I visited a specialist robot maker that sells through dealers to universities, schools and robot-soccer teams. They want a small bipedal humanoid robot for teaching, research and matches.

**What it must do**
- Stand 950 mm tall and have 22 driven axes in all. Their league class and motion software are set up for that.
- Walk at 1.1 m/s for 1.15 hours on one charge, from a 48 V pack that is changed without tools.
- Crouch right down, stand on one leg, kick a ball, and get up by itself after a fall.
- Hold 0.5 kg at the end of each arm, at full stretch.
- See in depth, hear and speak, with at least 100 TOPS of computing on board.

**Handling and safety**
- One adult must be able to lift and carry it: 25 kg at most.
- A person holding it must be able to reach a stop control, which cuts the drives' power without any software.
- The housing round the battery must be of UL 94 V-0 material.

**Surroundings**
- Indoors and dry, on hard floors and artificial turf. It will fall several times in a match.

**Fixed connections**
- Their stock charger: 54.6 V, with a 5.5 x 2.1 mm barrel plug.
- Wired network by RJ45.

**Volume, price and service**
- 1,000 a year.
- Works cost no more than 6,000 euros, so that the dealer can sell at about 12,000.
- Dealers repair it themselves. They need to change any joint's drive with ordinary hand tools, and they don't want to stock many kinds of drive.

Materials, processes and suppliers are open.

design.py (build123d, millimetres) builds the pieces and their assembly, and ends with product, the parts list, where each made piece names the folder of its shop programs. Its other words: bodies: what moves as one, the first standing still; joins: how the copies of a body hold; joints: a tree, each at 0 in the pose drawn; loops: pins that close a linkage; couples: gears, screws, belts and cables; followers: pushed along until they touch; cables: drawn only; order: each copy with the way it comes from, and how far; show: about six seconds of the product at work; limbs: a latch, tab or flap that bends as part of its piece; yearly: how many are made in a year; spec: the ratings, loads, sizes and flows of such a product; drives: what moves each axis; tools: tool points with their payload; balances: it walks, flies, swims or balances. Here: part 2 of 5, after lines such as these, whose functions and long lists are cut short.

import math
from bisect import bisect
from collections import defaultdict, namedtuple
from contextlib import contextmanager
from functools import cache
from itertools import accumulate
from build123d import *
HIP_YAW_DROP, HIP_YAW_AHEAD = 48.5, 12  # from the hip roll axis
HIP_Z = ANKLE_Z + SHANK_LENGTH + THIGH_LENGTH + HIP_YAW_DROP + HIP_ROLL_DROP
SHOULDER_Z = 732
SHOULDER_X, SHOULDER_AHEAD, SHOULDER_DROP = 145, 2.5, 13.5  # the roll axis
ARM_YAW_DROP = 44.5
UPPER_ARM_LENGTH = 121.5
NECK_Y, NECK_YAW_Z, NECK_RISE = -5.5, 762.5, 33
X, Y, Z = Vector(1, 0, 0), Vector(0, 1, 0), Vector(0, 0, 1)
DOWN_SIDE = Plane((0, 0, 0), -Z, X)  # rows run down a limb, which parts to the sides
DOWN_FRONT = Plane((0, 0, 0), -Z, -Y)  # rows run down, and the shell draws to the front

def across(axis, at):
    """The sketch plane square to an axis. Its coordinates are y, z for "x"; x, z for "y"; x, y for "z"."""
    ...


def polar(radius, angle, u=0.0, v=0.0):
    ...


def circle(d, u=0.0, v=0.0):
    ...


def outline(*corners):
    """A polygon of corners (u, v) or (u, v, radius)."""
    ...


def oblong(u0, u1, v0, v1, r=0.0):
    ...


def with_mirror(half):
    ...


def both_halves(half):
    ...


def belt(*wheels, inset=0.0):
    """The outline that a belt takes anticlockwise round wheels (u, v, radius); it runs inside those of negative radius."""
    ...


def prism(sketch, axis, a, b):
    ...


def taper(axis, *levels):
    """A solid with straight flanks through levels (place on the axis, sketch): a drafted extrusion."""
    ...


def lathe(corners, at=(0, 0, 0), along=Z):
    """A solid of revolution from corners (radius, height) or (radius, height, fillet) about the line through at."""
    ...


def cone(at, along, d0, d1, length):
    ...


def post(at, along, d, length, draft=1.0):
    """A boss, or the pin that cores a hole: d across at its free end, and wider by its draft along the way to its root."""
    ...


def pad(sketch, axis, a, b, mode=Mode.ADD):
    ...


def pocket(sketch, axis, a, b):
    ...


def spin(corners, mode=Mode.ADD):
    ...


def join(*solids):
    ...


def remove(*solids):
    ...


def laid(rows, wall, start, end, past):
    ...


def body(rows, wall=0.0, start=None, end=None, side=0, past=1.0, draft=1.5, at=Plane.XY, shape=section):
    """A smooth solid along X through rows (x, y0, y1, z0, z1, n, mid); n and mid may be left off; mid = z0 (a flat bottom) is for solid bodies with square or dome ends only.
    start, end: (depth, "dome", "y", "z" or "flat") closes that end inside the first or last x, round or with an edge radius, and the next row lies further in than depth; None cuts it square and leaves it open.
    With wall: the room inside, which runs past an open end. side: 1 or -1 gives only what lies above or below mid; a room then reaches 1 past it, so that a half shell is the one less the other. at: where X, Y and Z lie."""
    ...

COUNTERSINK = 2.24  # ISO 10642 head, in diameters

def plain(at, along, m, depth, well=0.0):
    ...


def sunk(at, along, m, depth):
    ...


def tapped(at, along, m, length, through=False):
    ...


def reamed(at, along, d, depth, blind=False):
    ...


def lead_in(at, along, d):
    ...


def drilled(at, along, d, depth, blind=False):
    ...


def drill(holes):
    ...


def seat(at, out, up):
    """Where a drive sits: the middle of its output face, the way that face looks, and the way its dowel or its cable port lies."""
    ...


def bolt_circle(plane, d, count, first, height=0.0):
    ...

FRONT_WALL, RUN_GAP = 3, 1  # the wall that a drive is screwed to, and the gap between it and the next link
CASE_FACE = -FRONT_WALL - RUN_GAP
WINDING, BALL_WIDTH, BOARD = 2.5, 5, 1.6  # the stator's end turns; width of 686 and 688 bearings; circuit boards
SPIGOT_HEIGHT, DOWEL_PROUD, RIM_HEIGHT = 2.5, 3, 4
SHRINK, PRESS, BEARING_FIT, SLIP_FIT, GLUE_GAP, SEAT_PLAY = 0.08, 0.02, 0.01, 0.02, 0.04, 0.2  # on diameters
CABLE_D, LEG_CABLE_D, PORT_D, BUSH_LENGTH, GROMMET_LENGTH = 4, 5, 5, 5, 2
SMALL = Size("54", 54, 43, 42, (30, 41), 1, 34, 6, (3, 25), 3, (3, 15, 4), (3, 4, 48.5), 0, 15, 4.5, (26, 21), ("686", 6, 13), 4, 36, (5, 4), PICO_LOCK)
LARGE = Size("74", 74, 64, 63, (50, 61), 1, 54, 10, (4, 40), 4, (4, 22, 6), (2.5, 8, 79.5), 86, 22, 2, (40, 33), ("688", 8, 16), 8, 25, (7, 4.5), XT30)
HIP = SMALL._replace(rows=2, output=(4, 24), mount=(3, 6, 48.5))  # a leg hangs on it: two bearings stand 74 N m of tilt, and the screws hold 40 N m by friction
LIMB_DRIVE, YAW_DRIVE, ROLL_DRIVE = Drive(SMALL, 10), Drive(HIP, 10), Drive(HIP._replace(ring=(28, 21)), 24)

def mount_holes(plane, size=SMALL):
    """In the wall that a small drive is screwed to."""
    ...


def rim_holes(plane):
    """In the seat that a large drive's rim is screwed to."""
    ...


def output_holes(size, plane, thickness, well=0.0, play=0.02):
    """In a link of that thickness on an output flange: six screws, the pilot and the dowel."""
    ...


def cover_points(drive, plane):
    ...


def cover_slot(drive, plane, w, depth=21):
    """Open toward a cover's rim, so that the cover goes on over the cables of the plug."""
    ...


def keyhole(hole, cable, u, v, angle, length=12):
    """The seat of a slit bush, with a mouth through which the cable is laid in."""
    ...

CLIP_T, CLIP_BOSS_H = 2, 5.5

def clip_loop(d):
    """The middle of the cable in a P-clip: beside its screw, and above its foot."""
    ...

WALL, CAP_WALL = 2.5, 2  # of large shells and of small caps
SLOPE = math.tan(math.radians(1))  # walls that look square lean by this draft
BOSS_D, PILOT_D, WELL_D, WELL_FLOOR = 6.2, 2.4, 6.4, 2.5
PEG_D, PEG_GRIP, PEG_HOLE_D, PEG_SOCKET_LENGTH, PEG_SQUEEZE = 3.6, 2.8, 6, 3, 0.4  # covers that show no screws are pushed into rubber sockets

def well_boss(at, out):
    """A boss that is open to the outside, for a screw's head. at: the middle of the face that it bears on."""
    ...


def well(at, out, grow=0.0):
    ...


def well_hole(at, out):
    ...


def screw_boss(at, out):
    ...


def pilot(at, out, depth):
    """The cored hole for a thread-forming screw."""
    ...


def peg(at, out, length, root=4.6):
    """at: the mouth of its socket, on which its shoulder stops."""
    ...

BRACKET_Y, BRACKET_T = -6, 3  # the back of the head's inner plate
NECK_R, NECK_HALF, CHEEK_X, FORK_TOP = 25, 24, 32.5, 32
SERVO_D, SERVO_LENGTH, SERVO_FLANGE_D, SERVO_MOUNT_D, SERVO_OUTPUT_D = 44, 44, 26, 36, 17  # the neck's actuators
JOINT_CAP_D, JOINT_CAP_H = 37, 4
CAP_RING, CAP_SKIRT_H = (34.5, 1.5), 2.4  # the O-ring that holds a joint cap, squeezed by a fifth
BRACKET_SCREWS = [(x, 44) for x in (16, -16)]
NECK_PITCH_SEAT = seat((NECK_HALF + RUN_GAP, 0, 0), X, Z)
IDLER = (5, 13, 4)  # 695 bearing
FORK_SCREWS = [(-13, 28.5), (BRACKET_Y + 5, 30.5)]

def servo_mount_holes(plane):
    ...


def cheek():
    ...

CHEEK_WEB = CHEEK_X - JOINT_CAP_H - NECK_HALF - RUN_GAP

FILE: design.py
NECK_FORK_HOLES = [*[sunk(p, -X, 3, CHEEK_WEB) for p in bolt_circle(NECK_PITCH_SEAT, SERVO_OUTPUT_D, 4, 45, CHEEK_WEB)], reamed(NECK_PITCH_SEAT.origin + X * CHEEK_WEB, -X, 6.02, CHEEK_WEB),
                   *[tapped((-NECK_HALF - RUN_GAP, y, z), X, 3, 8) for y, z in FORK_SCREWS], *[tapped((x, BRACKET_Y, z), Y, 4, 8.6, True) for x, z in BRACKET_SCREWS]]
NECK_CHEEK_HOLES = [*[plain((-CHEEK_X, y, z), X, 3, CHEEK_X - NECK_HALF - RUN_GAP, 3.2) for y, z in FORK_SCREWS], reamed((JOINT_CAP_H - CHEEK_X, 0, 0), X, IDLER[0] - PRESS, CHEEK_WEB)]


@cache
def make_neck_fork(holes=True):
    inner = NECK_HALF + RUN_GAP
    with BuildPart() as part:
        pad(cheek(), "x", inner, CHEEK_X)
        bridge = outline((-22.4, 14), (-20.6, FORK_TOP + 2, 4), (BRACKET_Y, FORK_TOP + 2), (BRACKET_Y, 50, 1), (BRACKET_Y + 8, 50, 1), (BRACKET_Y + 10, 20), (-12, 14))
        join(prism(bridge, "x", -inner, inner).cut(prism(circle(2 * NECK_R + 1.4), "x", -40, 40), prism(oblong(-30, 0, 0, 17), "x", -40, 40)))
        pocket(circle(JOINT_CAP_D), "x", CHEEK_X - JOINT_CAP_H, CHEEK_X)
        drill(NECK_FORK_HOLES if holes else ())
    return part.part


@cache
def make_neck_cheek(holes=True):
    with BuildPart() as part:
        pad(cheek(), "x", -CHEEK_X, -NECK_HALF - RUN_GAP)
        pocket(circle(JOINT_CAP_D), "x", -CHEEK_X, JOINT_CAP_H - CHEEK_X)
        drill(NECK_CHEEK_HOLES if holes else ())
    return part.part


@cache
def make_joint_cap():
    """It hides the screws at an elbow or a cheek of the neck."""
    r, skirt = JOINT_CAP_D / 2 - 0.15, JOINT_CAP_D / 2 - 0.8 * CAP_RING[1]
    with BuildPart() as part:
        spin([(0, JOINT_CAP_H), (r - 0.3, JOINT_CAP_H), (r, JOINT_CAP_H - 1), (r, CAP_SKIRT_H), (skirt, CAP_SKIRT_H), (skirt, 0.3), (skirt - 0.3, 0), (skirt - 1.2, 0), (skirt - 1.3, CAP_SKIRT_H), (0, CAP_SKIRT_H)])
    return part.part


# ---------------------------------------------------------------- trunk, in the robot's own coordinates
# Rows: height, half width, front, back, radius of the front corners.
TORSO_SEAM_Y, TORSO_FOOT_Z = 38, 546
TORSO_PANEL_X, TORSO_FACET = 52, 13  # the flat of the chest, and the angle of the facets beside it
CHEST = [(785, 36, 6, 50, 12), (783, 47, -4, 54, 16), (778, 65, -19, 58, 22), (772, 82, -31, 61, 28), (764, 95, -43, 65, 33), (752, 101, -55, 70, 37), (735, 102, -66, 75, 40), (715, 102, -75, 78, 38), (701, 100, -79, 79, 32)]
BELLY = [CHEST[-1], (686, 96, -77.5, 79, 27), (650, 91.5, -74, 79, 24), (600, 87.5, -70, 79, 22), (560, 84, -67, 78, 21), (TORSO_FOOT_Z + 0.2, 82, -65, 76, 20)]
FRAME_X, FRAME_T, FRAME_BACK, BASE_T = 77, 6, 56, 4  # the side plates' outer faces and rear edges
FRAME_MID = FRAME_X - FRAME_T / 2
BULKHEAD_Y, BULKHEAD_TOP = 10, 700  # its front
BAY_X, BAY_Z, BAY_FLOOR_Y = 65, (556, 654), BULKHEAD_Y + FRAME_T
BATTERY_LID_X, BATTERY_LID_Z, BATTERY_LID_Y, BATTERY_TAB_X = 70, (554, 657), (79.3, 83), (18, 38)
SHOULDER_COLLAR_D = 46
SHOULDER_HOLE_D = SHOULDER_COLLAR_D + 0.8
SIDE_SCREWS = [(580, 5), (636, 9)]  # height, and the length of the standoff behind it
SIDE_SCREW_Y = 3
INDICATOR_Y, INDICATOR_Z, INDICATOR_W, INDICATOR_H = -54, 749, 19, 4
BACK_SCREW_Z, FOOT_SCREW_X, FOOT_SCREW_Z = (631, 680), (0, 51, -51), 549.5
ANCHOR_X, ANCHOR_Z, ANCHOR_D, ANCHOR_WINGS = 69, 710, 10, [(85, 733), (56, 721)]  # the post that an end of the handle hangs on, and the shell's screws beside it
ANCHOR_T, ANCHOR_SCREW_Z = 6, (699, 724)  # its foot, on the side plate's edge
HANDLE_W, HANDLE_T, HANDLE_Y, HANDLE_TOP, HANDLE_EYE_D = 16, 4, 79.6, 802, 18
BACK_PANEL = [(73, 540), (79.5, 625, 100), (79.5, 716, 8), (44, 745, 8)]  # the seam round the back's panel; the panel is one piece with the shell
RAIL_Y, RAIL_T, RAIL_HALF, RAIL_SCREW_X = 72.5, 6, 56, 26  # the back of the bar that takes the shell's lowest screws
BUTTON_X, BUTTON_Z, BUTTON_W, BUTTON_H, BUTTON_BOARD_Y = (-39, -13, 13, 39), 754, 15, 6, 58
BUTTON_SCREWS = [(x, BUTTON_BOARD_Y, BUTTON_Z) for x in (26, -26, 54, -54)]
KEYPAD_T, KEYPAD_SKIN, KEY_BOSS_D = 2, 0.5, 4.8  # the mat, the skin that carries each key, and the bosses that pass it
SOCKET_Z, LAN_X, JACK_X = 732, -14, 14  # the sockets under the keys
BAY_SCREWS = [(x, z) for x in (48, -48) for z in (568, 642)]
PLUG_W, PLUG_H, PLUG_Z = 30, 12, 618  # the battery's connector
SHOULDER_SEAT = seat((FRAME_X + RUN_GAP, 0, SHOULDER_Z), X, Y)
ARM_CABLE_WAY = (49, 689)  # through the side plate
NECK_SEAT = seat((0, NECK_Y, NECK_YAW_Z), Z, Y)


def torso_outline(w, front, back, radius, slope=0.0):
    """The corners of the left half of a section, behind the seam and ahead of it; the second coordinate runs forward."""
    flank = w - slope * (TORSO_SEAM_Y - front)
    panel = min(TORSO_PANEL_X, 0.85 * (flank - radius))
    behind = [(w - slope * (back - TORSO_SEAM_Y), -back, min(23, 0.85 * (back - TORSO_SEAM_Y)))]
    return behind, [(flank, -front - (flank - panel) * math.tan(math.radians(TORSO_FACET)), radius), (panel, -front)]


def torso_section(x, y0, y1, z0, z1, radii, mid, slope, side):
    return (across("x", x) * both_halves([(y1, mid), *torso_outline(y1, -z1, -z0, radii[0], slope)[side > 0]])).outer_wire()


@cache
def torso_skin(side, depth=0.0):
    """side 1 is the chest, -1 the back. The two lofts meet in the crease across the chest."""
    rows = laid([(-z, -w, w, -back, -front, r - depth, -TORSO_SEAM_Y) for z, w, front, back, r in CHEST], depth, None, None, 0.5)
    crease = (-CHEST[-1][0], *rows[-2][1:]) if depth else rows[-1]
    rows = [r for r in rows if r[0] < crease[0] - 2] + [crease]
    below = [crease] + laid([(-z, -w, w, -back, -front, r - depth, -TORSO_SEAM_Y) for z, w, front, back, r in BELLY], depth, None, None, 0.5)[1:]
    lean = lambda z: SLOPE * min(max((z - 752) / 6, 1), 4)
    lofts = [Solid.make_loft([DOWN_FRONT * torso_section(*r[:6], r[6] - side * bool(depth), lean(-r[0]), side) for r in some]) for some in (rows, below)]
    return lofts[0].fuse(lofts[1])


def neck_notch(half, bottom, radius, y0=-70, y1=TORSO_SEAM_Y + 2):
    """An opening in the top of the torso, wider toward y0."""
    shape = lambda more: both_halves([(half + more, 800), (half + more, bottom + 10 - more, radius), (half - radius * 0.6, bottom + 1.5 - more, radius)])
    return taper("y", (y1, shape(0)), (y0, shape(abs(y1 - y0) * SLOPE * 0.7)))


def collar_notch(play=0.0):
    return neck_notch(51 - play, 754.5 + play, 14)


def collar_opening():
    return neck_notch(43, 765.5, 7)


def back_opening():
    return neck_notch(43, 776, 4, 70, TORSO_SEAM_Y - 2)


def indicator_prism(inset=0.0):
    slot = lambda less: belt(*[(s * (INDICATOR_W - INDICATOR_H) / 2, INDICATOR_Z, INDICATOR_H / 2) for s in (1, -1)], inset=less)
    return taper("y", (INDICATOR_Y + (0 if inset else 3), slot(inset - (0.1 if inset else 0.16))), (-70, slot(inset + 0.22)))


def side_screw_x(length):
    return FRAME_X + length + 3


def shoulder_slot(s, play=0.0):  # from the shoulder's hole to the seam, behind the shoulder's drum
    r, y = SHOULDER_HOLE_D / 2 - play, TORSO_SEAM_Y + 2
    return prism(belt((0, SHOULDER_Z, r), (y, SHOULDER_Z - r - y * SLOPE, 0), (y, SHOULDER_Z + r + y * SLOPE, 0)), "x", s * 90, s * 110)


def chest_side_openings(s):
    """What the slide on that side forms: two countersunk screw holes."""
    return [lathe([(0, -3.5), (1.7, -3.5), (1.7, -1.66), (3.36, 0), (3.45, 4), (0, 4)], (s * side_screw_x(length), SIDE_SCREW_Y, z), X * s) for z, length in SIDE_SCREWS]


@cache
def make_chest_shell(holes=True):
    rib = lambda s, x, more, z: oblong(s * (x - more), s * (x + 6), z - 4 - more, z + 4 + more)
    pads = [taper("y", (SIDE_SCREW_Y + 5, rib(s, FRAME_X + length, -0.08, z)), (-66, rib(s, FRAME_X + length, 0.6, z))) for z, length in SIDE_SCREWS for s in (1, -1)]
    with BuildPart() as part:
        join(torso_skin(1))
        remove(torso_skin(1, WALL).cut(*pads))
        remove(collar_notch(), indicator_prism(), shoulder_slot(1), shoulder_slot(-1))
        if holes:
            add(chest_side_openings(1) + chest_side_openings(-1), mode=Mode.SUBTRACT, clean=False)
    return part.part


@cache
def make_collar():
    with BuildPart() as part:
        join((torso_skin(1) & collar_notch(0.04)).cut(torso_skin(1, WALL), collar_opening()))
    return part.part


@cache
def make_indicator_lens():
    with BuildPart() as part:
        join(torso_skin(1) & indicator_prism(0.08))
    return part.part


@cache
def make_indicator_lamp():
    with BuildPart() as part:
        pad(oblong(-7.5, 7.5, INDICATOR_Z - 1.8, INDICATOR_Z + 1.8), "y", INDICATOR_Y, INDICATOR_Y + 3)
    return part.part


def bay(grow, end=90):
    """The battery's room in the back shell, grown all round."""
    shape = lambda more: oblong(-BAY_X - more, BAY_X + more, BAY_Z[0] - more, BAY_Z[1] + more, 5 + more)
    floor = BAY_FLOOR_Y + WALL
    return taper("y", (floor - max(grow, 0), shape(grow)), (end, shape(grow + (end - floor) * SLOPE)))


def button_shape(x, more):
    return oblong(x - BUTTON_W / 2 - more, x + BUTTON_W / 2 + more, BUTTON_Z - BUTTON_H / 2 - more, BUTTON_Z + BUTTON_H / 2 + more, 2 + more)


LAN_W, LAN_H, LAN_DEPTH, JACK_D, PORT_PANEL_Y = 16, 14, 20.5, 8, 72  # the sockets and their sunk panel
LAN_SCREWS = [(LAN_X + s * 13.7, PORT_PANEL_Y, SOCKET_Z) for s in (1, -1)]
FOOT_SCREWS = [(x, RAIL_Y + 3.5, FOOT_SCREW_Z) for x in FOOT_SCREW_X]
BACK_SHELL_HOLES = [sunk(p, -Y, 3, WALL) for p in [(x, BAY_FLOOR_Y + WALL, z) for x, z in BAY_SCREWS] + LAN_SCREWS] + [sunk(p, -Y, 2.5, p[1] - RAIL_Y) for p in FOOT_SCREWS]
BACK_SCREWS = [(s * x, y, z) for s in (1, -1) for x, y, z in [*[(FRAME_MID, FRAME_BACK, z) for z in BACK_SCREW_Z], *[(x, FRAME_BACK + ANCHOR_T, z) for x, z in ANCHOR_WINGS]]]
LATCH_Y, LATCH_W = 64, 20  # the window in the bay's roof that the battery's catch drops into


def lan_shape(more):
    return oblong(LAN_X - LAN_W / 2 - more, LAN_X + LAN_W / 2 + more, SOCKET_Z - LAN_H / 2 - more, SOCKET_Z + LAN_H / 2 + more)


def port_panel(grow):
    shape = lambda more: oblong(-34 - more, 24 + more, SOCKET_Z - 9 - more, SOCKET_Z + 9 + more, 3 + more)
    return taper("y", (PORT_PANEL_Y - grow, shape(grow)), (85, shape(grow + 0.5)))


def key_boss(at):
    """Its tip bears on the button board, and its shoulder holds the keypad's mat down."""
    r, tip, shoulder = BOSS_D / 2 + 0.2, KEY_BOSS_D / 2, KEYPAD_T
    return lathe([(0, 0), (tip, 0), (tip, shoulder), (r, shoulder), (r + 20 * SLOPE, 20), (0, 20)], at, Y)


def shoulder_tongue():
    """On the left of the back shell: it fills the slot by which the chest slides off past the shoulder."""
    rows = [(-r[0], r[2]) for r in laid([(-z, -w, w, -back, -front, r, -TORSO_SEAM_Y) for z, w, front, back, r in CHEST], 0, None, None, 0) if -r[0] < 762]
    wall = lambda lean: outline(*[(w - 0.12 - lean, z) for z, w in rows], *[(w - WALL + 0.3 + 0.55 * lean, z) for z, w in rows[::-1]])
    return (taper("y", (TORSO_SEAM_Y + 1, wall(0)), (8, wall((TORSO_SEAM_Y - 7) * SLOPE))) & shoulder_slot(1, 0.2)).cut(prism(circle(SHOULDER_HOLE_D, 0, SHOULDER_Z), "x", 90, 110))


def back_windows():
    plug = oblong(-PLUG_W / 2 - 0.5, PLUG_W / 2 + 0.5, PLUG_Z - PLUG_H / 2 - 0.5, PLUG_Z + PLUG_H / 2 + 0.5, 1)
    keys = [taper("y", (BUTTON_BOARD_Y + 5, button_shape(x, 0.3)), (BUTTON_BOARD_Y + 21, button_shape(x, 0.6))) for x in BUTTON_X]
    return [*keys, *[prism(shape, "y", PORT_PANEL_Y - WALL - 1, 85) for shape in (lan_shape(0.2), circle(JACK_D + 0.3, JACK_X, SOCKET_Z))],
            *[post((s * ANCHOR_X, 70, ANCHOR_Z), Y, ANCHOR_D + 0.6, 15) for s in (1, -1)], prism(plug, "y", BAY_FLOOR_Y - 1, BAY_FLOOR_Y + 4), back_opening()]


def latch_window():
    """Open toward the front, so that the core forms it."""
    return prism(both_halves([(LATCH_W / 2 + 0.9, BAY_FLOOR_Y - 1), (LATCH_W / 2, LATCH_Y, 2)]), "z", BAY_Z[1] - 1, BAY_Z[1] + 6)


def foot_screw_wells():
    return [post(p, Y, COUNTERSINK * 2.5, 4) for p in FOOT_SCREWS]


def back_seam():
    band = lambda half: outline(*with_mirror([(x + half, z + half * (z > 700), *r) for x, z, *r in BACK_PANEL]), *with_mirror([(x - half, z - half * (z > 700), *r) for x, z, *r in BACK_PANEL])[::-1])
    return taper("y", (62, band(0.4)), (82, band(0.8))).cut(torso_skin(-1, 0.5))


@cache
def make_back_shell():
    foot = prism(oblong(-RAIL_HALF - 2, RAIL_HALF + 2, TORSO_FOOT_Z - 2, BAY_Z[0]), "y", RAIL_Y, 90)
    webs = [taper("y", *[(y, oblong(s * (BAY_X + 1.5), s * FRAME_MID, BACK_SCREW_Z[0] - half, BACK_SCREW_Z[0] + half)) for y, half in ((FRAME_BACK + 0.5, 2.6), (90, 3.2))]) for s in (1, -1)]
    with BuildPart() as part:
        join(torso_skin(-1))
        remove(torso_skin(-1, WALL).cut(*[well_boss(p, Y) for p in BACK_SCREWS], *[key_boss(p) for p in BUTTON_SCREWS], bay(WALL), port_panel(WALL), foot, *webs))
        join(bay(WALL) & prism(oblong(-90, 90, 500, 700), "y", 0, 50))
        join(shoulder_tongue(), shoulder_tongue().mirror(Plane.YZ))
        remove(bay(0), port_panel(0), latch_window(), back_seam(), *back_windows())
        remove(*[well(p, Y) for p in BACK_SCREWS], *[well_hole(p, Y) for p in BACK_SCREWS], *[pilot(p, Y, 9) for p in BUTTON_SCREWS], *foot_screw_wells())
        drill(BACK_SHELL_HOLES)
    return part.part


def handle_band(inset):
    w, end, top = HANDLE_W / 2 - inset, HANDLE_EYE_D / 2 - inset, HANDLE_TOP - HANDLE_W / 2
    edge = lambda e, s: [(ANCHOR_X + s * end, ANCHOR_Z - end, 7 - inset), (ANCHOR_X + e, 744 + e * 0.36, 30 + e), (28 + e * 0.47, top + e, 36 + e)]
    return outline(*with_mirror(edge(w, 1)), *with_mirror(edge(-w, -1))[::-1])


@cache
def make_handle():
    """A soft strap, which lifts away from the back and its keys in the hand."""
    with BuildPart() as part:
        join(taper("y", (HANDLE_Y, handle_band(0)), (HANDLE_Y + HANDLE_T - 1, handle_band(0.1)), (HANDLE_Y + HANDLE_T, handle_band(1))))
        remove(*[post((s * ANCHOR_X, HANDLE_Y - 1, ANCHOR_Z), Y, ANCHOR_D + 0.1, HANDLE_T + 2) for s in (1, -1)])
    return part.part


ANCHOR_TIP, ANCHOR_CAP_T = (ANCHOR_X, HANDLE_Y + HANDLE_T + 0.1, ANCHOR_Z), 3
ANCHOR_HOLES = [*[sunk((FRAME_MID, FRAME_BACK + ANCHOR_T, z), -Y, 4, ANCHOR_T) for z in ANCHOR_SCREW_Z], *[tapped((x, FRAME_BACK + ANCHOR_T, z), -Y, 3, ANCHOR_T, True) for x, z in ANCHOR_WINGS], tapped(ANCHOR_TIP, -Y, 4, 10.5)]
ANCHOR_CAP_HOLES = [sunk((0, 0, ANCHOR_CAP_T), -Z, 4, ANCHOR_CAP_T)]


@cache
def make_anchor(holes=True):
    with BuildPart() as part:
        pad(belt((FRAME_MID, ANCHOR_SCREW_Z[0], 6), *[(x, z, 4.5) for x, z in ANCHOR_WINGS]), "y", FRAME_BACK, FRAME_BACK + ANCHOR_T)
        pad(circle(ANCHOR_D, ANCHOR_X, ANCHOR_Z), "y", FRAME_BACK + ANCHOR_T, ANCHOR_TIP[1])
        drill(ANCHOR_HOLES if holes else ())
    return part.part


@cache
def make_anchor_cap(holes=True):
    half = HANDLE_EYE_D / 2
    with BuildPart() as part:
        pad(oblong(-half, half, -half, half, 2), "z", 0, ANCHOR_CAP_T)
        drill(ANCHOR_CAP_HOLES if holes else ())
    return part.part


@cache
def make_keypad():
    y = BUTTON_BOARD_Y
    with BuildPart() as part:
        pad(oblong(-59, 59, BUTTON_Z - 8, BUTTON_Z + 8, 3), "y", y, y + KEYPAD_T)
        for x in BUTTON_X:
            join(taper("y", (y + KEYPAD_T, button_shape(x, 0.1)), (y + 12.5, button_shape(x, -0.1))))
            pocket(button_shape(x, 2), "y", y, y + KEYPAD_T - KEYPAD_SKIN)
            pocket(button_shape(x, -0.8), "y", y, y + 2.3)  # 0.4 over its switch
        drill([drilled(p, Y, KEY_BOSS_D + 0.2, KEYPAD_T) for p in BUTTON_SCREWS])
    return part.part


# Boards lie on z = 0 about their middles: width, height and mounting holes
BUTTON_BOARD = (120, 20, [(x, 0) for x, _, _ in BUTTON_SCREWS])
POWER_BOARD = (124, 56, [(x, y) for x in (57, -57) for y in (23, -23)])
MEGA_FIT_PEG = (5.33, -4.77)  # from the middle of a Molex Mega-Fit 76829-0104
INTERFACE_BOARD = (110, 38, [(x, y) for x in (50, -50) for y in (14, -14)])
COMPUTER = (100, 72, [(x, y) for x in (45, -45) for y in (31, -31)])
BOARD_STANDOFF, COMPUTER_STANDOFF = 6, 15  # the computer stands further out, so that its plugs pass in front of the power board
COMPUTER_SOCKETS, COMPUTER_PLUG_LENGTH = {name: 16.5 * k - 35 for k, name in enumerate(("supply", "network", "interface", "microphones", "camera"))}, 30  # the last three are USB
POWER_SEAT = seat((0, BULKHEAD_Y - BOARD_STANDOFF, 582), -Y, Z)
COMPUTER_SEAT = seat((0, BULKHEAD_Y - COMPUTER_STANDOFF, 663), -Y, Z)
INTERFACE_SEAT = seat((0, BULKHEAD_Y + FRAME_T + BOARD_STANDOFF, 680), Y, Z)


def board_points(board, plane, height=0.0):
    return [plane.from_local_coords((x, y, height)) for x, y in board[2]]


def make_board(board, mega_fit=None):
    """mega_fit: the place of such a socket, whose peg has a hole."""
    with BuildPart() as part:
        pad(oblong(-board[0] / 2, board[0] / 2, -board[1] / 2, board[1] / 2, 2), "z", 0, BOARD)
        drill([drilled((x, y, 0), Z, 3.2, BOARD) for x, y in board[2]])
        drill([drilled(Vector(mega_fit) + MEGA_FIT_PEG, Z, 1.8, BOARD)] if mega_fit else ())
    return part.part


@cache
def make_computer():
    with BuildPart() as part:
        add(make_board(COMPUTER))
        pad(oblong(-35, 35, -16, 29), "z", BOARD, 9)
        for x in COMPUTER_SOCKETS.values():
            pad(oblong(x - 7, x + 7, -36, -20), "z", BOARD, 15)
            pocket(oblong(x - 6, x + 6, -36, -27), "z", 6, 10.5)
    return part.part


@cache
def make_computer_plug():
    with BuildPart() as part:
        pad(oblong(-8, 8, -COMPUTER_PLUG_LENGTH, 0, 2), "z", 4, 12.5)
        pad(oblong(-6 - PRESS / 2, 6 + PRESS / 2, 0, 8.5), "z", 6 - PRESS / 2, 10.5 + PRESS / 2)
    return part.part


SINK_Y, SINK_TOP = (-16, 29), 27


@cache
def make_heat_sink():
    with BuildPart() as part:
        pad(oblong(-33, 33, *SINK_Y), "z", 9, 12)
        for y in range(*SINK_Y, 4):
            pad(oblong(-33, 33, y, y + 1), "z", 12, SINK_TOP)
    return part.part


FAN_T, SINK_FAN, INLET_FAN = 10, 40, 30
INLET_FANS, FAN_SCREW = [(-6, -46), (26, -46)], 12  # on the base plate; their screws lie this far from the middle both ways


@cache
def make_fan(size):
    r = size / 2
    with BuildPart() as part:
        pad(oblong(-r, r, -r, r, 3), "z", 0, FAN_T)
        pocket(circle(size - 2), "z", 0, FAN_T)
        pad(circle(0.45 * size), "z", 0.5, FAN_T - 1)
        for k in range(7):
            pad(Rot(0, 0, k * 360 / 7) * oblong(0.2 * size, r - 0.5, -0.6, 0.6), "z", 1, FAN_T - 2)
        drill([drilled((x * 0.8 * r, y * 0.8 * r, 0), Z, 3.2, FAN_T) for x in (1, -1) for y in (1, -1)])
    return part.part


FAN_SCREWS = [(x + d, y + d) for x, y in INLET_FANS for d in (FAN_SCREW, -FAN_SCREW)]
IMU_AT, SPEAKER_AT = (46, -16), (-44, -30)  # on the base plate
IMU_SCREWS = [(IMU_AT[0] + d, IMU_AT[1] - d) for d in (9, -9)]
SPEAKER_SCREWS = [(SPEAKER_AT[0] + d, SPEAKER_AT[1] - 8) for d in (17, -17)]


@cache
def make_imu():
    with BuildPart() as part:
        pad(oblong(IMU_AT[0] - 13, IMU_AT[0] + 13, IMU_AT[1] - 13, IMU_AT[1] + 13, 3), "z", TORSO_FOOT_Z, TORSO_FOOT_Z + 8)
        drill([plain((x, y, TORSO_FOOT_Z + 8), -Z, 3, 8) for x, y in IMU_SCREWS])
    return part.part


@cache
def make_speaker():
    x, y = SPEAKER_AT
    with BuildPart() as part:
        pad(oblong(x - 21, x + 21, y - 14, y + 4, 3), "z", TORSO_FOOT_Z, TORSO_FOOT_Z + 2)
        pad(circle(27, x, y - 6), "z", TORSO_FOOT_Z, TORSO_FOOT_Z + 6)
        pad(circle(18, x, y - 6), "z", TORSO_FOOT_Z + 6, TORSO_FOOT_Z + 14)
        drill([plain((u, v, TORSO_FOOT_Z + 2), -Z, 3, 2) for u, v in SPEAKER_SCREWS])
    return part.part

BRAKE_AT, BRAKE_LENGTH, BRAKE_W, BRAKE_H, BRAKE_FOOT = (-19, 655), 50, 14, 15, 2  # the braking resistor, on the right side plate, which takes its heat
BRAKE_SCREWS = [(FRAME_T - FRAME_X + BRAKE_FOOT, BRAKE_AT[0] + s * 10.7, BRAKE_AT[1] + s * 19.9) for s in (1, -1)]


@cache
def make_braking_resistor():
    (y, z), face = BRAKE_AT, FRAME_T - FRAME_X
    with BuildPart() as part:
        pad(outline((face, y - BRAKE_W / 2), (face + BRAKE_H, y - BRAKE_W / 2, 4), (face + BRAKE_H, y + BRAKE_W / 2, 4), (face, y + BRAKE_W / 2)), "z", z - BRAKE_LENGTH / 2, z + BRAKE_LENGTH / 2)
        for _, u, v in BRAKE_SCREWS:
            pad(belt((y, v, 3.3), (u, v, 3.3)), "x", face, face + BRAKE_FOOT)
        drill([drilled(p, -X, 3.2, BRAKE_FOOT) for p in BRAKE_SCREWS])
    return part.part


@cache
def make_battery():
    """Its sprung tongue hooks 2.2 deep into the bay's roof, and lets go when the button in the lid's top edge is pressed down."""
    floor, (lid, face), top = BAY_FLOOR_Y + WALL, BATTERY_LID_Y, BAY_Z[1] - 0.3
    barb = BAY_Z[1] + WALL + 0.5
    with BuildPart() as part:
        join(bay(-0.2, lid))
        pad(oblong(-BATTERY_LID_X, BATTERY_LID_X, *BATTERY_LID_Z, 4), "y", lid, face)
        for s in (1, -1):
            pad(oblong(*sorted(s * x for x in BATTERY_TAB_X), TORSO_FOOT_Z + 1, BATTERY_LID_Z[0] + 3, 2), "y", lid, face)  # the tabs that it is pulled out by
        pocket(oblong(-14, 14, 636, 642, 2.9), "y", face - 1.5, face)  # charge indicator
        pocket(oblong(5 - BAY_X, BAY_X - 5, BAY_Z[0] + 5, BAY_Z[1] - 5, 3), "y", floor, floor + 2)
        pocket(oblong(-PLUG_W / 2 - 0.2, PLUG_W / 2 + 0.2, PLUG_Z - PLUG_H / 2 - 0.2, PLUG_Z + PLUG_H / 2 + 0.2), "y", floor, BAY_FLOOR_Y + 11)
        pocket(oblong(-8, 8, top - 8, 660), "y", 28, face)
        pad(outline((27, top - 3), (face, top - 3), (face, BATTERY_LID_Z[1]), (lid, BATTERY_LID_Z[1]), (lid, top), (LATCH_Y - 0.2, top), (LATCH_Y - 0.2, barb), (LATCH_Y - 2, barb), (LATCH_Y - 10, top), (27, top)), "x", -7, 7)
    return part.part


@cache
def make_battery_plug():
    with BuildPart() as part:
        pad(oblong(-PLUG_W / 2, PLUG_W / 2, PLUG_Z - PLUG_H / 2, PLUG_Z + PLUG_H / 2), "y", BULKHEAD_Y, BAY_FLOOR_Y + 10)
        pad(oblong(-25, 25, PLUG_Z - 6, PLUG_Z + 6, 2), "y", BULKHEAD_Y - 3, BULKHEAD_Y)
        drill([plain((x, BULKHEAD_Y - 3, PLUG_Z), Y, 3, 3) for x in (21, -21)])
    return part.part


LAN_HOLES = [drilled(Vector(p) - Y * WALL, -Y, 3, 6) for p in LAN_SCREWS]


@cache
def make_lan_socket():
    back = PORT_PANEL_Y - WALL
    with BuildPart() as part:
        pad(lan_shape(0), "y", PORT_PANEL_Y - LAN_DEPTH, PORT_PANEL_Y)
        pad(belt(*[(x, z, 4) for x, _, z in LAN_SCREWS]), "y", back - 6, back)
        pocket(oblong(LAN_X - 5.85, LAN_X + 5.85, SOCKET_Z - 2.5, SOCKET_Z + 4.3), "y", PORT_PANEL_Y - 14.5, PORT_PANEL_Y)  # RJ45
        pocket(oblong(LAN_X - 3, LAN_X + 3, SOCKET_Z - 5.5, SOCKET_Z), "y", PORT_PANEL_Y - 14.5, PORT_PANEL_Y)
        drill(LAN_HOLES)
    return part.part


@cache
def make_charging_socket():
    """For a 5.5 x 2.1 barrel plug. z = 0 is the panel."""
    with BuildPart() as part:
        spin([(0, -13), (3.25, -13), (3.25, -8), (JACK_D / 2, -8), (JACK_D / 2, 0), (5, 0), (5, 2), (2.85, 2), (2.85, -8), (1, -8), (1, 0), (0, 0)])
    return part.part


# the frame inside the torso
BASE_SCREW_Y, BULKHEAD_SCREW_Z, BRIDGE_SCREW_Y, BRIDGE_T = (-24, 44), (562, 612, 688), (-28, 27.5, 37.5), 12
BRIDGE_Z = NECK_YAW_Z - RUN_GAP - BRIDGE_T / 2
POST_SCREWS = [(x, y) for x in (21, -21) for y in (-22, 33)]
PELVIS_TOP = 54  # above the hip pitch axis
SIDE_PLATE_HOLES = [*mount_holes(SHOULDER_SEAT), *[sunk((FRAME_X, BULKHEAD_Y + FRAME_T / 2, z), -X, 3, FRAME_T) for z in BULKHEAD_SCREW_Z], *[sunk((FRAME_X, y, BRIDGE_Z), -X, 4, FRAME_T) for y in BRIDGE_SCREW_Y],
                    *[tapped((FRAME_X, y, z), -X, 3, FRAME_T, True) for _, y, z in BRAKE_SCREWS],
                    *[tapped((FRAME_X, SIDE_SCREW_Y, z), -X, 3, FRAME_T, True) for z, _ in SIDE_SCREWS], *[tapped((FRAME_MID, y, TORSO_FOOT_Z), Z, 4, 10) for y in BASE_SCREW_Y],
                    *[tapped((FRAME_MID, FRAME_BACK, z), -Y, 3, 7) for z in BACK_SCREW_Z], *[tapped((FRAME_MID, FRAME_BACK, z), -Y, 4, 11.5) for z in ANCHOR_SCREW_Z],
                    lead_in((FRAME_X, *ARM_CABLE_WAY), -X, PORT_D), lead_in((FRAME_X - FRAME_T, 0, SHOULDER_Z), X, SMALL.case_d + SEAT_PLAY)]


@cache
def make_side_plate(holes=True):
    inner = FRAME_X - FRAME_T
    with BuildPart() as part:
        pad(outline((-33.5, TORSO_FOOT_Z, 1), (FRAME_BACK, TORSO_FOOT_Z, 1), (FRAME_BACK, 742, 10), (42, 763, 6), (-33.5, 763, 7.5)), "x", inner, FRAME_X)
        pocket(circle(SMALL.case_d + SEAT_PLAY, 0, SHOULDER_Z), "x", inner, FRAME_X - FRONT_WALL)
        pocket(circle(SMALL.flange_d + 3, 0, SHOULDER_Z), "x", inner, FRAME_X)
        for window in (oblong(-25, -5, 566, 624, 8), oblong(22, 44, 566, 650, 8), keyhole(PORT_D, CABLE_D, *ARM_CABLE_WAY, 0)):
            pocket(window, "x", inner, FRAME_X)
        drill(SIDE_PLATE_HOLES if holes else ())
    return part.part


BASE_HOLES = [*[sunk((s * FRAME_MID, y, TORSO_FOOT_Z - BASE_T), Z, 4, BASE_T) for s in (1, -1) for y in BASE_SCREW_Y], *[plain((x, y, TORSO_FOOT_Z), -Z, 5, BASE_T) for x, y in POST_SCREWS],
              *[sunk((s * RAIL_SCREW_X, RAIL_Y - RAIL_T / 2, TORSO_FOOT_Z - BASE_T), Z, 3, BASE_T) for s in (1, -1)], *[tapped((x, y, TORSO_FOOT_Z), -Z, 3, BASE_T, True) for x, y in IMU_SCREWS + SPEAKER_SCREWS + FAN_SCREWS]]
RAIL_HOLES = [*[tapped((s * RAIL_SCREW_X, RAIL_Y - RAIL_T / 2, TORSO_FOOT_Z), Z, 3, RAIL_T, True) for s in (1, -1)], *[tapped((x, RAIL_Y, FOOT_SCREW_Z), -Y, 2.5, RAIL_T, True) for x in FOOT_SCREW_X]]


@cache
def make_back_rail():
    with BuildPart() as part:
        pad(oblong(RAIL_Y - RAIL_T, RAIL_Y, TORSO_FOOT_Z, TORSO_FOOT_Z + RAIL_T), "x", -RAIL_HALF, RAIL_HALF)
        drill(RAIL_HOLES)
    return part.part


def waist_window():
    return oblong(-15, 15, -16, 28, 6.5)


@cache
def make_base_plate(holes=True):
    _, w, front, back, radius = BELLY[-1]
    behind, ahead = torso_outline(w - 1.5, front + 1.5, back - 1.5, radius - 1.5)
    with BuildPart() as part:
        pad(both_halves([(c[0], -c[1], *c[2:]) for c in behind + ahead]), "z", TORSO_FOOT_Z - BASE_T, TORSO_FOOT_Z)
        pocket(waist_window(), "z", TORSO_FOOT_Z - BASE_T, TORSO_FOOT_Z)
        for y in (-42, -35, -28):  # the speaker's outlet
            pocket(belt((SPEAKER_AT[0] - 8, y, 1.6), (SPEAKER_AT[0] + 8, y, 1.6)), "z", TORSO_FOOT_Z - BASE_T, TORSO_FOOT_Z)
        for x, y in INLET_FANS:
            for side, half in ((-9, 6.5), (0, 10.5), (9, 6.5)):
                pocket(belt((x + side, y - half, 3), (x + side, y + half, 3)), "z", TORSO_FOOT_Z - BASE_T, TORSO_FOOT_Z)
        drill(BASE_HOLES if holes else ())
    return part.part


BULKHEAD_HOLES = [*[tapped((p.X, BULKHEAD_Y, p.Z), Y, 3, FRAME_T, True) for p in board_points(POWER_BOARD, POWER_SEAT) + board_points(COMPUTER, COMPUTER_SEAT) + board_points(INTERFACE_BOARD, INTERFACE_SEAT)],
                  *[tapped((x, BULKHEAD_Y, z), Y, 3, FRAME_T, True) for x, z in BAY_SCREWS + [(21, PLUG_Z), (-21, PLUG_Z)]],
                  *[tapped((s * (FRAME_X - FRAME_T), BULKHEAD_Y + FRAME_T / 2, z), -X * s, 3, 7.5) for s in (1, -1) for z in BULKHEAD_SCREW_Z]]


@cache
def make_bulkhead(holes=True):  # it carries the boards and the floor of the battery bay
    x, y0, y1 = FRAME_X - FRAME_T, BULKHEAD_Y, BULKHEAD_Y + FRAME_T
    with BuildPart() as part:
        pad(oblong(-x, x, TORSO_FOOT_Z + 6, BULKHEAD_TOP, 2), "y", y0, y1)
        for window in (oblong(-38, 38, 563, 602, 8), oblong(-36, 36, 634, 690, 8), oblong(-PLUG_W / 2 - 0.5, PLUG_W / 2 + 0.5, PLUG_Z - PLUG_H / 2 - 0.5, PLUG_Z + PLUG_H / 2 + 0.5, 1)):
            pocket(window, "y", y0, y1)
        drill(BULKHEAD_HOLES if holes else ())
    return part.part


NECK_BRIDGE_HOLES = [*servo_mount_holes(NECK_SEAT), *[tapped((s * (FRAME_X - FRAME_T), y, BRIDGE_Z), -X * s, 4, 11.5) for s in (1, -1) for y in BRIDGE_SCREW_Y],
                     lead_in((0, NECK_Y, BRIDGE_Z - BRIDGE_T / 2), Z, SERVO_D + SEAT_PLAY)]


@cache
def make_neck_bridge(holes=True):
    """Two bars, ahead of the shoulder drives and behind them, carry the seat of the neck between them."""
    x, top, waist, gap = FRAME_X - FRAME_T, NECK_YAW_Z - RUN_GAP, SERVO_D / 2 + 2.6, 23
    with BuildPart() as part:
        pad(both_halves([(x, 42), (x, gap), (waist, gap, 3.2), (waist, -gap, 3.2), (x, -gap), (x, -32), (waist, -39, 20)]), "z", top - BRIDGE_T, top)
        pocket(circle(SERVO_D + SEAT_PLAY, 0, NECK_Y), "z", top - BRIDGE_T, top - FRONT_WALL)
        pocket(circle(SERVO_FLANGE_D + 2, 0, NECK_Y), "z", top - BRIDGE_T, top)
        pocket(oblong(-12, 12, gap, gap + 11, 4.5), "z", top - BRIDGE_T, top)  # it passes the plugs of the head's cables
        drill(NECK_BRIDGE_HOLES if holes else ())
    return part.part


POST_HOLES = [plain((x, y, TORSO_FOOT_Z - BASE_T), -Z, 5, TORSO_FOOT_Z - BASE_T - HIP_Z - PELVIS_TOP) for x, y in POST_SCREWS]

WAIST_HALF, FLUTE_Y, FLUTE_W = 28, (-12.5, -3.5, 5.5, 14.5, 23.5), 6  # the flutes between the ribs on its flanks


@cache
def make_waist_post(holes=True):
    with BuildPart() as part:
        pad(oblong(-WAIST_HALF, WAIST_HALF, -29, 40, 3), "z", HIP_Z + PELVIS_TOP, TORSO_FOOT_Z - BASE_T)
        for y in FLUTE_Y:
            for s in (1, -1):
                pocket(circle(FLUTE_W, s * (WAIST_HALF + 0.5), y), "z", HIP_Z + PELVIS_TOP, TORSO_FOOT_Z - BASE_T)
        pocket(waist_window(), "z", HIP_Z + PELVIS_TOP, TORSO_FOOT_Z - BASE_T)
        pocket(oblong(-9, 9, -35, -26, 2.5), "z", TORSO_FOOT_Z - BASE_T - 3, TORSO_FOOT_Z - BASE_T)
        drill(POST_HOLES if holes else ())
    return part.part


# pelvis, about the middle of the hip pitch axis
PELVIS_HALF, PELVIS_R, HIP_PITCH_FACE = 41, 44, 59
PELVIS_END = HIP_PITCH_FACE + CASE_FACE - RIM_HEIGHT
HIP_PITCH_SEATS = [seat((s * HIP_PITCH_FACE, 0, 0), X * s, Z) for s in (1, -1)]
CLAMP_SCREW_Y, CLAMP_Z, CLAMP_T, LEG_CABLE_Y = (-12, 0, 12), 49.2, 8, 22
TUNNEL_W, TUNNEL_H, CLAMP_SEAT_D = 12, 8, 6.5  # the groove under the waist post passes an XT30 plug; the seat of the sleeve in the clamp
PELVIS_PEGS = [(x, -PELVIS_R, 36) for x in (22, -22)]
PELVIS_HOLES = [*rim_holes(HIP_PITCH_SEATS[0]), *rim_holes(HIP_PITCH_SEATS[1]), *[tapped((s * PELVIS_HALF, y, CLAMP_Z), -X * s, 4, 9) for s in (1, -1) for y in CLAMP_SCREW_Y],
                *[tapped((x, y, PELVIS_TOP), -Z, 5, 11) for x, y in POST_SCREWS],
                *[reamed(p, Y, PEG_HOLE_D, 5, True) for p in PELVIS_PEGS], *[lead_in(X * s * PELVIS_END, -X * s, LARGE.case_d + SEAT_PLAY) for s in (1, -1)]]


def pelvis_profile(inset=0.0):
    return belt((0, 0, PELVIS_R), (PELVIS_R - 3, 44, 3), (34, PELVIS_TOP - 3, 3), (-34, PELVIS_TOP - 3, 3), (3 - PELVIS_R, 44, 3), inset=inset)


@cache
def make_pelvis(holes=True):
    with BuildPart() as part:
        pad(pelvis_profile(), "x", -PELVIS_HALF, PELVIS_HALF)
        pad(circle(2 * PELVIS_R), "x", -PELVIS_END, PELVIS_END)
        pocket(circle(LARGE.case_d + SEAT_PLAY), "x", -PELVIS_END, PELVIS_END)
        pocket(waist_window(), "z", 22, PELVIS_TOP)
        pocket(oblong(-PELVIS_HALF, PELVIS_HALF, LEG_CABLE_Y - TUNNEL_W / 2, LEG_CABLE_Y + TUNNEL_W / 2), "z", PELVIS_TOP - TUNNEL_H, PELVIS_TOP)
        pocket(oblong(-33, 33, -30, 26, 8), "y", -PELVIS_R, -20)  # under the cover, for lightness
        drill(PELVIS_HOLES if holes else ())
    return part.part


@cache
def make_pelvis_cover():
    half, bevel = PELVIS_HALF - 0.5, 6
    with BuildPart() as part:
        join(taper("x", *[(x, pelvis_profile(-thick)) for x, thick in ((-half, 1.2), (bevel - half, 4), (half - bevel, 4), (half, 1.2))]))
        pocket(pelvis_profile(), "x", -50, 50)
        pocket(outline((-9, -60), (60, -60), (60, 70), (-37, 70), (-37, 0), (-9, 0)), "x", -50, 50)
        pocket(outline((-30, PELVIS_TOP + 2.1), (-50, PELVIS_TOP + 1.7), (-50, 70), (-30, 70)), "x", -50, 50)
        for s in (1, -1):
            pocket(outline((s * (half - 0.1), -8), (s * (half - 0.9), -50), (s * 50, -50), (s * 50, -8)), "z", -60, 70)
        join(*[peg(p, -Y, 1) for p in PELVIS_PEGS])
    return part.part


CLAMP_HOLES = [*[plain((x, 0, CLAMP_T), -Z, 4, CLAMP_T) for x in CLAMP_SCREW_Y], *[lead_in((s * LEG_CABLE_Y, 0, CLAMP_T), -Z, CLAMP_SEAT_D) for s in (1, -1)]]


@cache
def make_cable_clamp(holes=True):  # the leg's cable is laid into one of its two keyholes, where a slit sleeve grips it; the other serves the other side
    with BuildPart() as part:
        pad(oblong(-28.5, 28.5, -5, 4.8, 2), "z", 0, CLAMP_T)
        for s in (1, -1):
            pocket(keyhole(CLAMP_SEAT_D, LEG_CABLE_D, s * LEG_CABLE_Y, 0, 90), "z", 0, CLAMP_T)
        drill(CLAMP_HOLES if holes else ())
    return part.part


# ---------------------------------------------------------------- yokes: an L-shaped link from a roll drive's output to a yaw drive's, under a domed cap
# About the yaw axis at the height of the roll axis. Cap rows: distance down, half width, reach to the front, fullness. notch: the floor and the height of the small notch in its face.
Yoke = namedtuple("Yoke", "size drop face drum_r base_r thick root rows chin notch")
SHOULDER_YOKE = Yoke(SMALL, ARM_YAW_DROP, 22, 34, 31, 5.5, 14, [(-37, 11, 17, 3), (-33, 19, 25, 3), (-26, 28, 31, 3), (-13, 35, 35, 3), (0, 37, 36, 3), (15, 36, 35.5, 2.7), (30, 33, 33.5, 2.3), (ARM_YAW_DROP, 31, 31, 2)], -31, (-34.4, -19))
HIP_YOKE = Yoke(HIP, HIP_YAW_DROP, 16, 37, 38, 7, 20, [(-35, 7, 8, 2.2), (-31, 16, 17, 2.2), (-22, 25, 26, 2.2), (-10, 30.5, 32, 2.2), (3, 33, 35, 2.2), (20, 35.5, 37, 2.1), (36, 37.5, 38, 2), (HIP_YAW_DROP, 38, 38, 2)], -25, (-36.8, -29.5))
SHOULDER_YOKE, HIP_YOKE = (yoke._replace(rows=tuple(yoke.rows)) for yoke in (SHOULDER_YOKE, HIP_YOKE))
YOKE_HUB_R, YOKE_PEG_Z = 18, -22


def yoke_seats(yoke):
    """The outputs of the roll drive and of the yaw drive."""
    return seat((0, -yoke.face, 0), -Y, Z), seat((0, 0, -yoke.drop), Z, Y)


def yoke_pegs(yoke):
    return [(0, -yoke.face - yoke.thick, z) for z in (0, YOKE_PEG_Z)]


def yoke_holes(yoke):
    roll, yaw = yoke_seats(yoke)
    return [*output_holes(yoke.size, roll, yoke.thick), *output_holes(yoke.size, yaw, yoke.drop - yoke.drum_r - RUN_GAP), reamed((0, -yoke.face, YOKE_PEG_Z), -Y, PEG_HOLE_D + 0.02, yoke.thick)]


@cache
def make_yoke(yoke, holes=True):
    top, covered, foot = -yoke.drum_r - RUN_GAP, yoke.base_r - CAP_WALL - 0.8, yoke.root + 4.5
    with BuildPart() as part:
        pad(belt((0, 0, YOKE_HUB_R), (-foot, top + 4.5, -4.5), (-foot - 2, top - 2, 2), (foot + 2, top - 2, 2), (foot, top + 4.5, -4.5)), "y", -yoke.face, -yoke.face - yoke.thick)
        remove(prism(circle(100), "z", -yoke.drop, top + 7).cut(prism(circle(2 * covered), "z", -60, 0)))
        pad(circle(2 * covered), "z", -yoke.drop, top)
        join(prism(circle(2 * yoke.base_r), "z", -yoke.drop, top) & prism(oblong(-50, 50, 0.2, 50), "z", -60, 0))
        with BuildSketch(Plane.XY.offset(-yoke.drop)):  # a hollow in its underside
            SlotArc(CenterArc((0, 0), (YOKE_HUB_R + yoke.base_r - 3) / 2, -5, 190), yoke.base_r - YOKE_HUB_R - 5)
        extrude(amount=6.5, mode=Mode.SUBTRACT)
        drill(yoke_holes(yoke) if holes else ())
    return part.part


@cache
def cap_skin(yoke, depth=0.0):
    return body([(d, -w, w, -f, f, n, 0) for d, w, f, n in yoke.rows], depth, side=1, at=DOWN_FRONT)


def drum_room(yoke):
    """What the roll drum needs of a cap."""
    top = -yoke.drum_r - RUN_GAP
    chin = [(-yoke.face, top - 0.8, 3)] if yoke.chin < -30 else [(-yoke.face, yoke.chin, 6)]
    return prism(outline((-yoke.face, 50), *chin, (2, top), (30, top), (30, 50)), "x", -48, 48)


@cache
def make_yoke_cap(yoke):
    floor, height = yoke.notch
    with BuildPart() as part:
        join(cap_skin(yoke))
        remove(cap_skin(yoke, CAP_WALL).cut(*[peg(p, -Y, 20) for p in yoke_pegs(yoke)]))
        remove(drum_room(yoke))
        pocket(belt((-3, height, 0.7), (3, height, 0.7)), "y", floor, floor - 3)
        pocket(outline((2, -yoke.drop + 0.01), (-45, 0.5 - yoke.drop), (-45, -60), (2, -60)), "x", -48, 48)  # draft
    return part.part


# ---------------------------------------------------------------- shoulder, about the roll axis
SHOULDER_PORT_ANGLE, SHOULDER_WAY_R = 160, 20.8  # the cable passes a notch in the sleeve
SHOULDER_ROLL_SEAT = seat((0, -SHOULDER_YOKE.face, 0), -Y, across("y", 0).from_local_coords(polar(1, SHOULDER_PORT_ANGLE)))
SHOULDER_OUTPUT = seat((FRAME_X + RUN_GAP - SHOULDER_X, SHOULDER_AHEAD, SHOULDER_DROP), X, Z)
SHOULDER_RING = (RUN_GAP - SHOULDER_YOKE.face, 7 - SHOULDER_YOKE.face)
SHOULDER_PAD_X, SHOULDER_NECK_D, SHOULDER_COLLAR_X = -28, 35, (-47, -37)
SHOULDER_BRACKET_HOLES = [*output_holes(SMALL, SHOULDER_OUTPUT, SHOULDER_PAD_X - SHOULDER_OUTPUT.origin.X, 10), *mount_holes(SHOULDER_ROLL_SEAT)]
SHOULDER_BACK = LIMB_DRIVE.length - SHOULDER_YOKE.face + WALL


def cover_holes(drive, plane, back):
    """Through the back of a roll drum's cover."""
    return [sunk((p.X, back, p.Z), -Y, 3, back - plane.origin.Y - drive.length) for p in cover_points(drive, plane)]


def clip_seat(plane, back, d):
    """On a boss on that cover. The cable crosses the roll axis in the clip, so that the roll takes least of its loop."""
    p = plane.origin + plane.x_dir * clip_loop(d)[0]
    return seat((p.X, back + CLIP_BOSS_H, p.Z), Y, -plane.x_dir)


def clip_boss(at):
    return post(at.origin, -Y, BOSS_D + 0.6, CLIP_BOSS_H + 1)


def clip_pilot(at):
    return pilot(at.origin, -Y, CLIP_BOSS_H + WALL + 0.02)


SHOULDER_CLIP = clip_seat(SHOULDER_ROLL_SEAT, SHOULDER_BACK, CABLE_D)
SHOULDER_COVER_HOLES = cover_holes(LIMB_DRIVE, SHOULDER_ROLL_SEAT, SHOULDER_BACK)


def shoulder_outline(inset=0.0):
    return belt((0, 0, SHOULDER_YOKE.drum_r), (-32, SHOULDER_YOKE.drum_r - 5, 5), (-32, -3, 5), inset=inset)


@cache
def make_shoulder_bracket(holes=True):
    axis, r = (SHOULDER_AHEAD, SHOULDER_DROP), SHOULDER_NECK_D / 2
    with BuildPart() as part:
        pad(shoulder_outline(), "y", *SHOULDER_RING)
        pad(oblong(SHOULDER_COLLAR_X[1], SHOULDER_PAD_X, SHOULDER_DROP - r, SHOULDER_DROP + r), "y", SHOULDER_RING[0], SHOULDER_AHEAD + r)
        pad(circle(SHOULDER_NECK_D, *axis), "x", SHOULDER_OUTPUT.origin.X, SHOULDER_COLLAR_X[1])
        pocket(circle(SMALL.case_d + SEAT_PLAY), "y", SHOULDER_RING[0] + FRONT_WALL, SHOULDER_RING[1])
        pocket(circle(SMALL.flange_d + 2), "y", *SHOULDER_RING)
        drill(SHOULDER_BRACKET_HOLES if holes else ())
    return part.part


SLEEVE_LENGTH, SLEEVE_WALL = SHOULDER_COLLAR_X[1] - SHOULDER_COLLAR_X[0], 1.6


def sleeve_notch():
    slot = lambda r: belt((0, SHOULDER_WAY_R, r), (0, SHOULDER_COLLAR_D / 2 + 1, r))
    return taper("z", (-SLEEVE_LENGTH - 1, slot(2.6)), (1, slot(2.3)))


@cache
def make_shoulder_sleeve():
    """It closes the hole in the chest. z = 0 lies on the bracket."""
    r, bore, lean = SHOULDER_COLLAR_D / 2, SHOULDER_NECK_D / 2 + 0.03, SLEEVE_LENGTH * SLOPE
    with BuildPart() as part:
        spin([(bore, 0), (r - lean, 0, 0.6), (r, -SLEEVE_LENGTH), (r - SLEEVE_WALL, -SLEEVE_LENGTH), (r - SLEEVE_WALL - lean, -SLEEVE_WALL, 0.5), (bore, -SLEEVE_WALL)])
        remove(sleeve_notch())
    return part.part


def shoulder_cover_skin(depth=0.0):
    rim, back, lean = SHOULDER_RING[1] + 0.1 - bool(depth), SHOULDER_BACK - depth * WALL / CAP_WALL, 0.5
    return taper("y", (rim, shoulder_outline(depth)), (back - 1.5, shoulder_outline(depth + lean)), (back - 0.4, shoulder_outline(depth + lean + 0.4)), (back, shoulder_outline(depth + lean + 1.4)))


def shoulder_cover_notch():
    r, z = SHOULDER_NECK_D / 2 + 0.2, SHOULDER_DROP
    y = SHOULDER_AHEAD + r
    return prism(outline((-20, z - r - 0.5), (y, z - r), (y, z + r), (-20, z + r + 0.4)), "x", -45, SHOULDER_PAD_X).fuse(cover_slot(LIMB_DRIVE, SHOULDER_ROLL_SEAT, CABLE_D + 1.5))


@cache
def make_shoulder_cover():
    with BuildPart() as part:
        join(shoulder_cover_skin())
        join(clip_boss(SHOULDER_CLIP))
        remove(shoulder_cover_skin(CAP_WALL), shoulder_cover_notch(), clip_pilot(SHOULDER_CLIP))
        drill(SHOULDER_COVER_HOLES)
    return part.part


# ---------------------------------------------------------------- upper arm, about the yaw face
# Rows: distance down, front, back, inner side, outer side, fullness, parting.
UPPER_ARM = [(0.4, -31, 31, -31, 31, 2, 0), (28, -31, 31.5, -31, 31, 2, 0), (55, -30.5, 31.5, -30.7, 30.5, 2.05, 0), (68, -25.5, 30, -29.5, 28, 2.2, 0), (82, -18, 25, -27.5, 24.5, 2.5, 0), (95, -13.5, 22, -27, 23.5, 2.8, 0), (110, -13, 20, -27, 23.5, 2.8, 0)]
ELBOW_R, ELBOW_FACE, ELBOW_BACK = 30.5, 26, 33  # the drum; the output face and the drum's inner end from the arm's axis
ARM_YAW_SEAT, ELBOW_SEAT = seat((0, 0, 0), Z, -X), seat((ELBOW_FACE, 0, -UPPER_ARM_LENGTH), X, Z)
ARM_SCREW = (0, -10, -68)
ARM_DUCT_Y, ARM_DUCT_Z = 30.5, (-18, -78)  # the cable's way down the back
ARM_DUCT_D, ARM_SLEEVE_LENGTH = 5.6, 10
ARM_SLEEVE = Plane((0, ARM_DUCT_Y, -32))  # the two halves shut on it, and it on the cable
ARM_MILLED_D = 55  # the seat of the yaw drive
ELBOW_SCREWS = cover_points(LIMB_DRIVE, ELBOW_SEAT)[1:]


def arm_duct(depth):
    r = ARM_DUCT_D / 2 + WALL - depth
    return lathe([(0, ARM_DUCT_Z[0] + 3 * depth), (r, ARM_DUCT_Z[0] + 3 * depth), (r, -62), (max(r - 3, 1.2), ARM_DUCT_Z[1] + 3 * depth), (0, ARM_DUCT_Z[1] + 3 * depth)], (0, ARM_DUCT_Y, 0))


@cache
def upper_arm_skin(side, depth=0.0):
    r, low = ELBOW_R - depth, -1 if depth else 0
    if side > 0:
        end = ELBOW_FACE - RUN_GAP - depth * FRONT_WALL / WALL
        drum = [(0, low), (r, low), (r - end * SLOPE, end, 0.4 if depth else 0.8), (0, end)]
    else:
        end = ELBOW_BACK - depth
        drum = [(0, low), (r, low), (r - end * SLOPE, end - 2.5, 3.3 - depth), (r / 2, end, 60), (0, end)]
    duct = arm_duct(depth) & prism(oblong(side * low, side * 20, 0, 50), "z", 0, -100)
    tube = body(UPPER_ARM, depth, side=side, at=DOWN_SIDE)
    if depth:  # the top wall, which leans by its draft
        top = CASE_FACE + WALL - depth
        tube = tube.cut(prism(outline((-2 * side, top - 0.05), (40 * side, top - 0.85), (40 * side, 5), (-2 * side, 5)), "y", -40, 40))
    return tube.fuse(duct, lathe(drum, (0, 0, -UPPER_ARM_LENGTH), X * side))


def upper_arm_holes(side):
    top = [h for h in mount_holes(ARM_YAW_SEAT) if h.at.X * side > 0]
    if side > 0:
        return top + mount_holes(ELBOW_SEAT) + [tapped(ARM_SCREW, X, 3, 9)]
    return top


def elbow_hole():
    return post((0, 0, -UPPER_ARM_LENGTH), X, SMALL.flange_d + 1.5, 40)


def duct_mouth():
    return cone((0, ARM_DUCT_Y + 5.5, ARM_DUCT_Z[0] + 5), (0, -0.3, -1), PORT_D, PORT_D, 17)


def yaw_hole():
    return prism(circle(SMALL.flange_d + 2), "z", 2, -8)


@cache
def make_upper_arm(side, cast=False):
    """side 1 is the outer half. cast: as it leaves the die."""
    wells = [] if side > 0 else [ARM_SCREW, *ELBOW_SCREWS]
    with BuildPart() as part:
        join(upper_arm_skin(side))
        remove(upper_arm_skin(side, WALL).cut(*[well_boss(p, -X) for p in wells], *[screw_boss(ARM_SCREW, X)] * (side > 0)))
        remove(yaw_hole(), duct_mouth(), *[well(p, -X) for p in wells], *[well_hole(p, -X) for p in wells], *[elbow_hole()] * (side > 0))
        pocket(outline((-2 * side, -0.35), (40 * side, -1), (40 * side, 2), (-2 * side, 2)), "y", -40, 40)
        if not cast:
            pocket(circle(80), "z", -RUN_GAP, 2)
            pocket(circle(ARM_MILLED_D), "z", CASE_FACE, CASE_FACE - 3)
            drill(upper_arm_holes(side))
    return part.part


# ---------------------------------------------------------------- forearm, about the elbow axis
FOREARM_FLAT, FOREARM_HUB = 34, 4  # its outer face at the elbow, and the web that is screwed to the output
FOREARM = [(-30, -30, 30, -33, FOREARM_FLAT, 7, 0), (1, -30, 30, -33, FOREARM_FLAT, 7, 0), (14, -28.5, 29.5, -33, FOREARM_FLAT, 6, 0), (32, -25, 27, -32, 32.5, 3.4, 0), (52, -24, 24.5, -27.5, 27.5, 2.4, 0), (85, -20.5, 20.5, -22, 21.5, 2.1, 0),
           (130, -17.5, 17.5, -18, 17.5, 2, 0), (172, -16.5, 16.5, -16.5, 16.5, 2, 0)]
BALL_D, WRIST_D, WRIST_Z = 50, 33, -172
SPIGOT_D, SPIGOT_END = 26, -210  # inside the ball
FOREARM_SCREWS, FOREARM_PILOTS = [(0, 0, z) for z in (-52, -96, -142)], (22, 18, 15)  # the screws and the depths of their pilots
FOREARM_RIB_Y, FOREARM_GUSSET_Y, FOREARM_RIB_T = (-24, -19.5, -15, -10, -5, 0, 5, 10, 15, 19.5, 24), (-15, -10, -5, 5, 10, 15), 2  # they carry the cheek into the tube
FOREARM_OUTPUT = seat((ELBOW_FACE, 0, 0), X, Z)
LIMITER_D, LIMITER_HEAD = 5, (6.8, 0.6)  # knurled brass sleeves take the screws' clamp and the torque, so that the nylon bears neither

FOREARM_HOLES = [*[drilled(p, -X, LIMITER_D, FOREARM_HUB) for p in bolt_circle(FOREARM_OUTPUT, SMALL.output[1], 6, 0, FOREARM_HUB)], *output_holes(SMALL, FOREARM_OUTPUT, FOREARM_HUB, play=0.15)[6:]]


def elbow_room(side, depth=0.0, end=None):
    """What the upper arm sweeps as the elbow bends; it is taken out of the forearm."""
    end = end or (ELBOW_FACE if side > 0 else -45)
    near, far = (0.5, 0) if side > 0 and not depth else (0, 0.7)
    shape = lambda e: outline((48, -22 - e), (48, 48), (-48, 48), (-48, -62 - e), (-27.5 + e, -62 - e), (-11.5 + e, -26 - e * 0.6), (0, -22 - e))
    drum = cone((-1.5 * side, 0, 0), X * side, 2 * (ELBOW_R + 0.8 + depth + near), 2 * (ELBOW_R + 0.8 + depth + far), abs(end) + 1.5)
    return taper("x", (-1.5 * side, shape(depth + near)), (end, shape(depth + far))).fuse(drum)
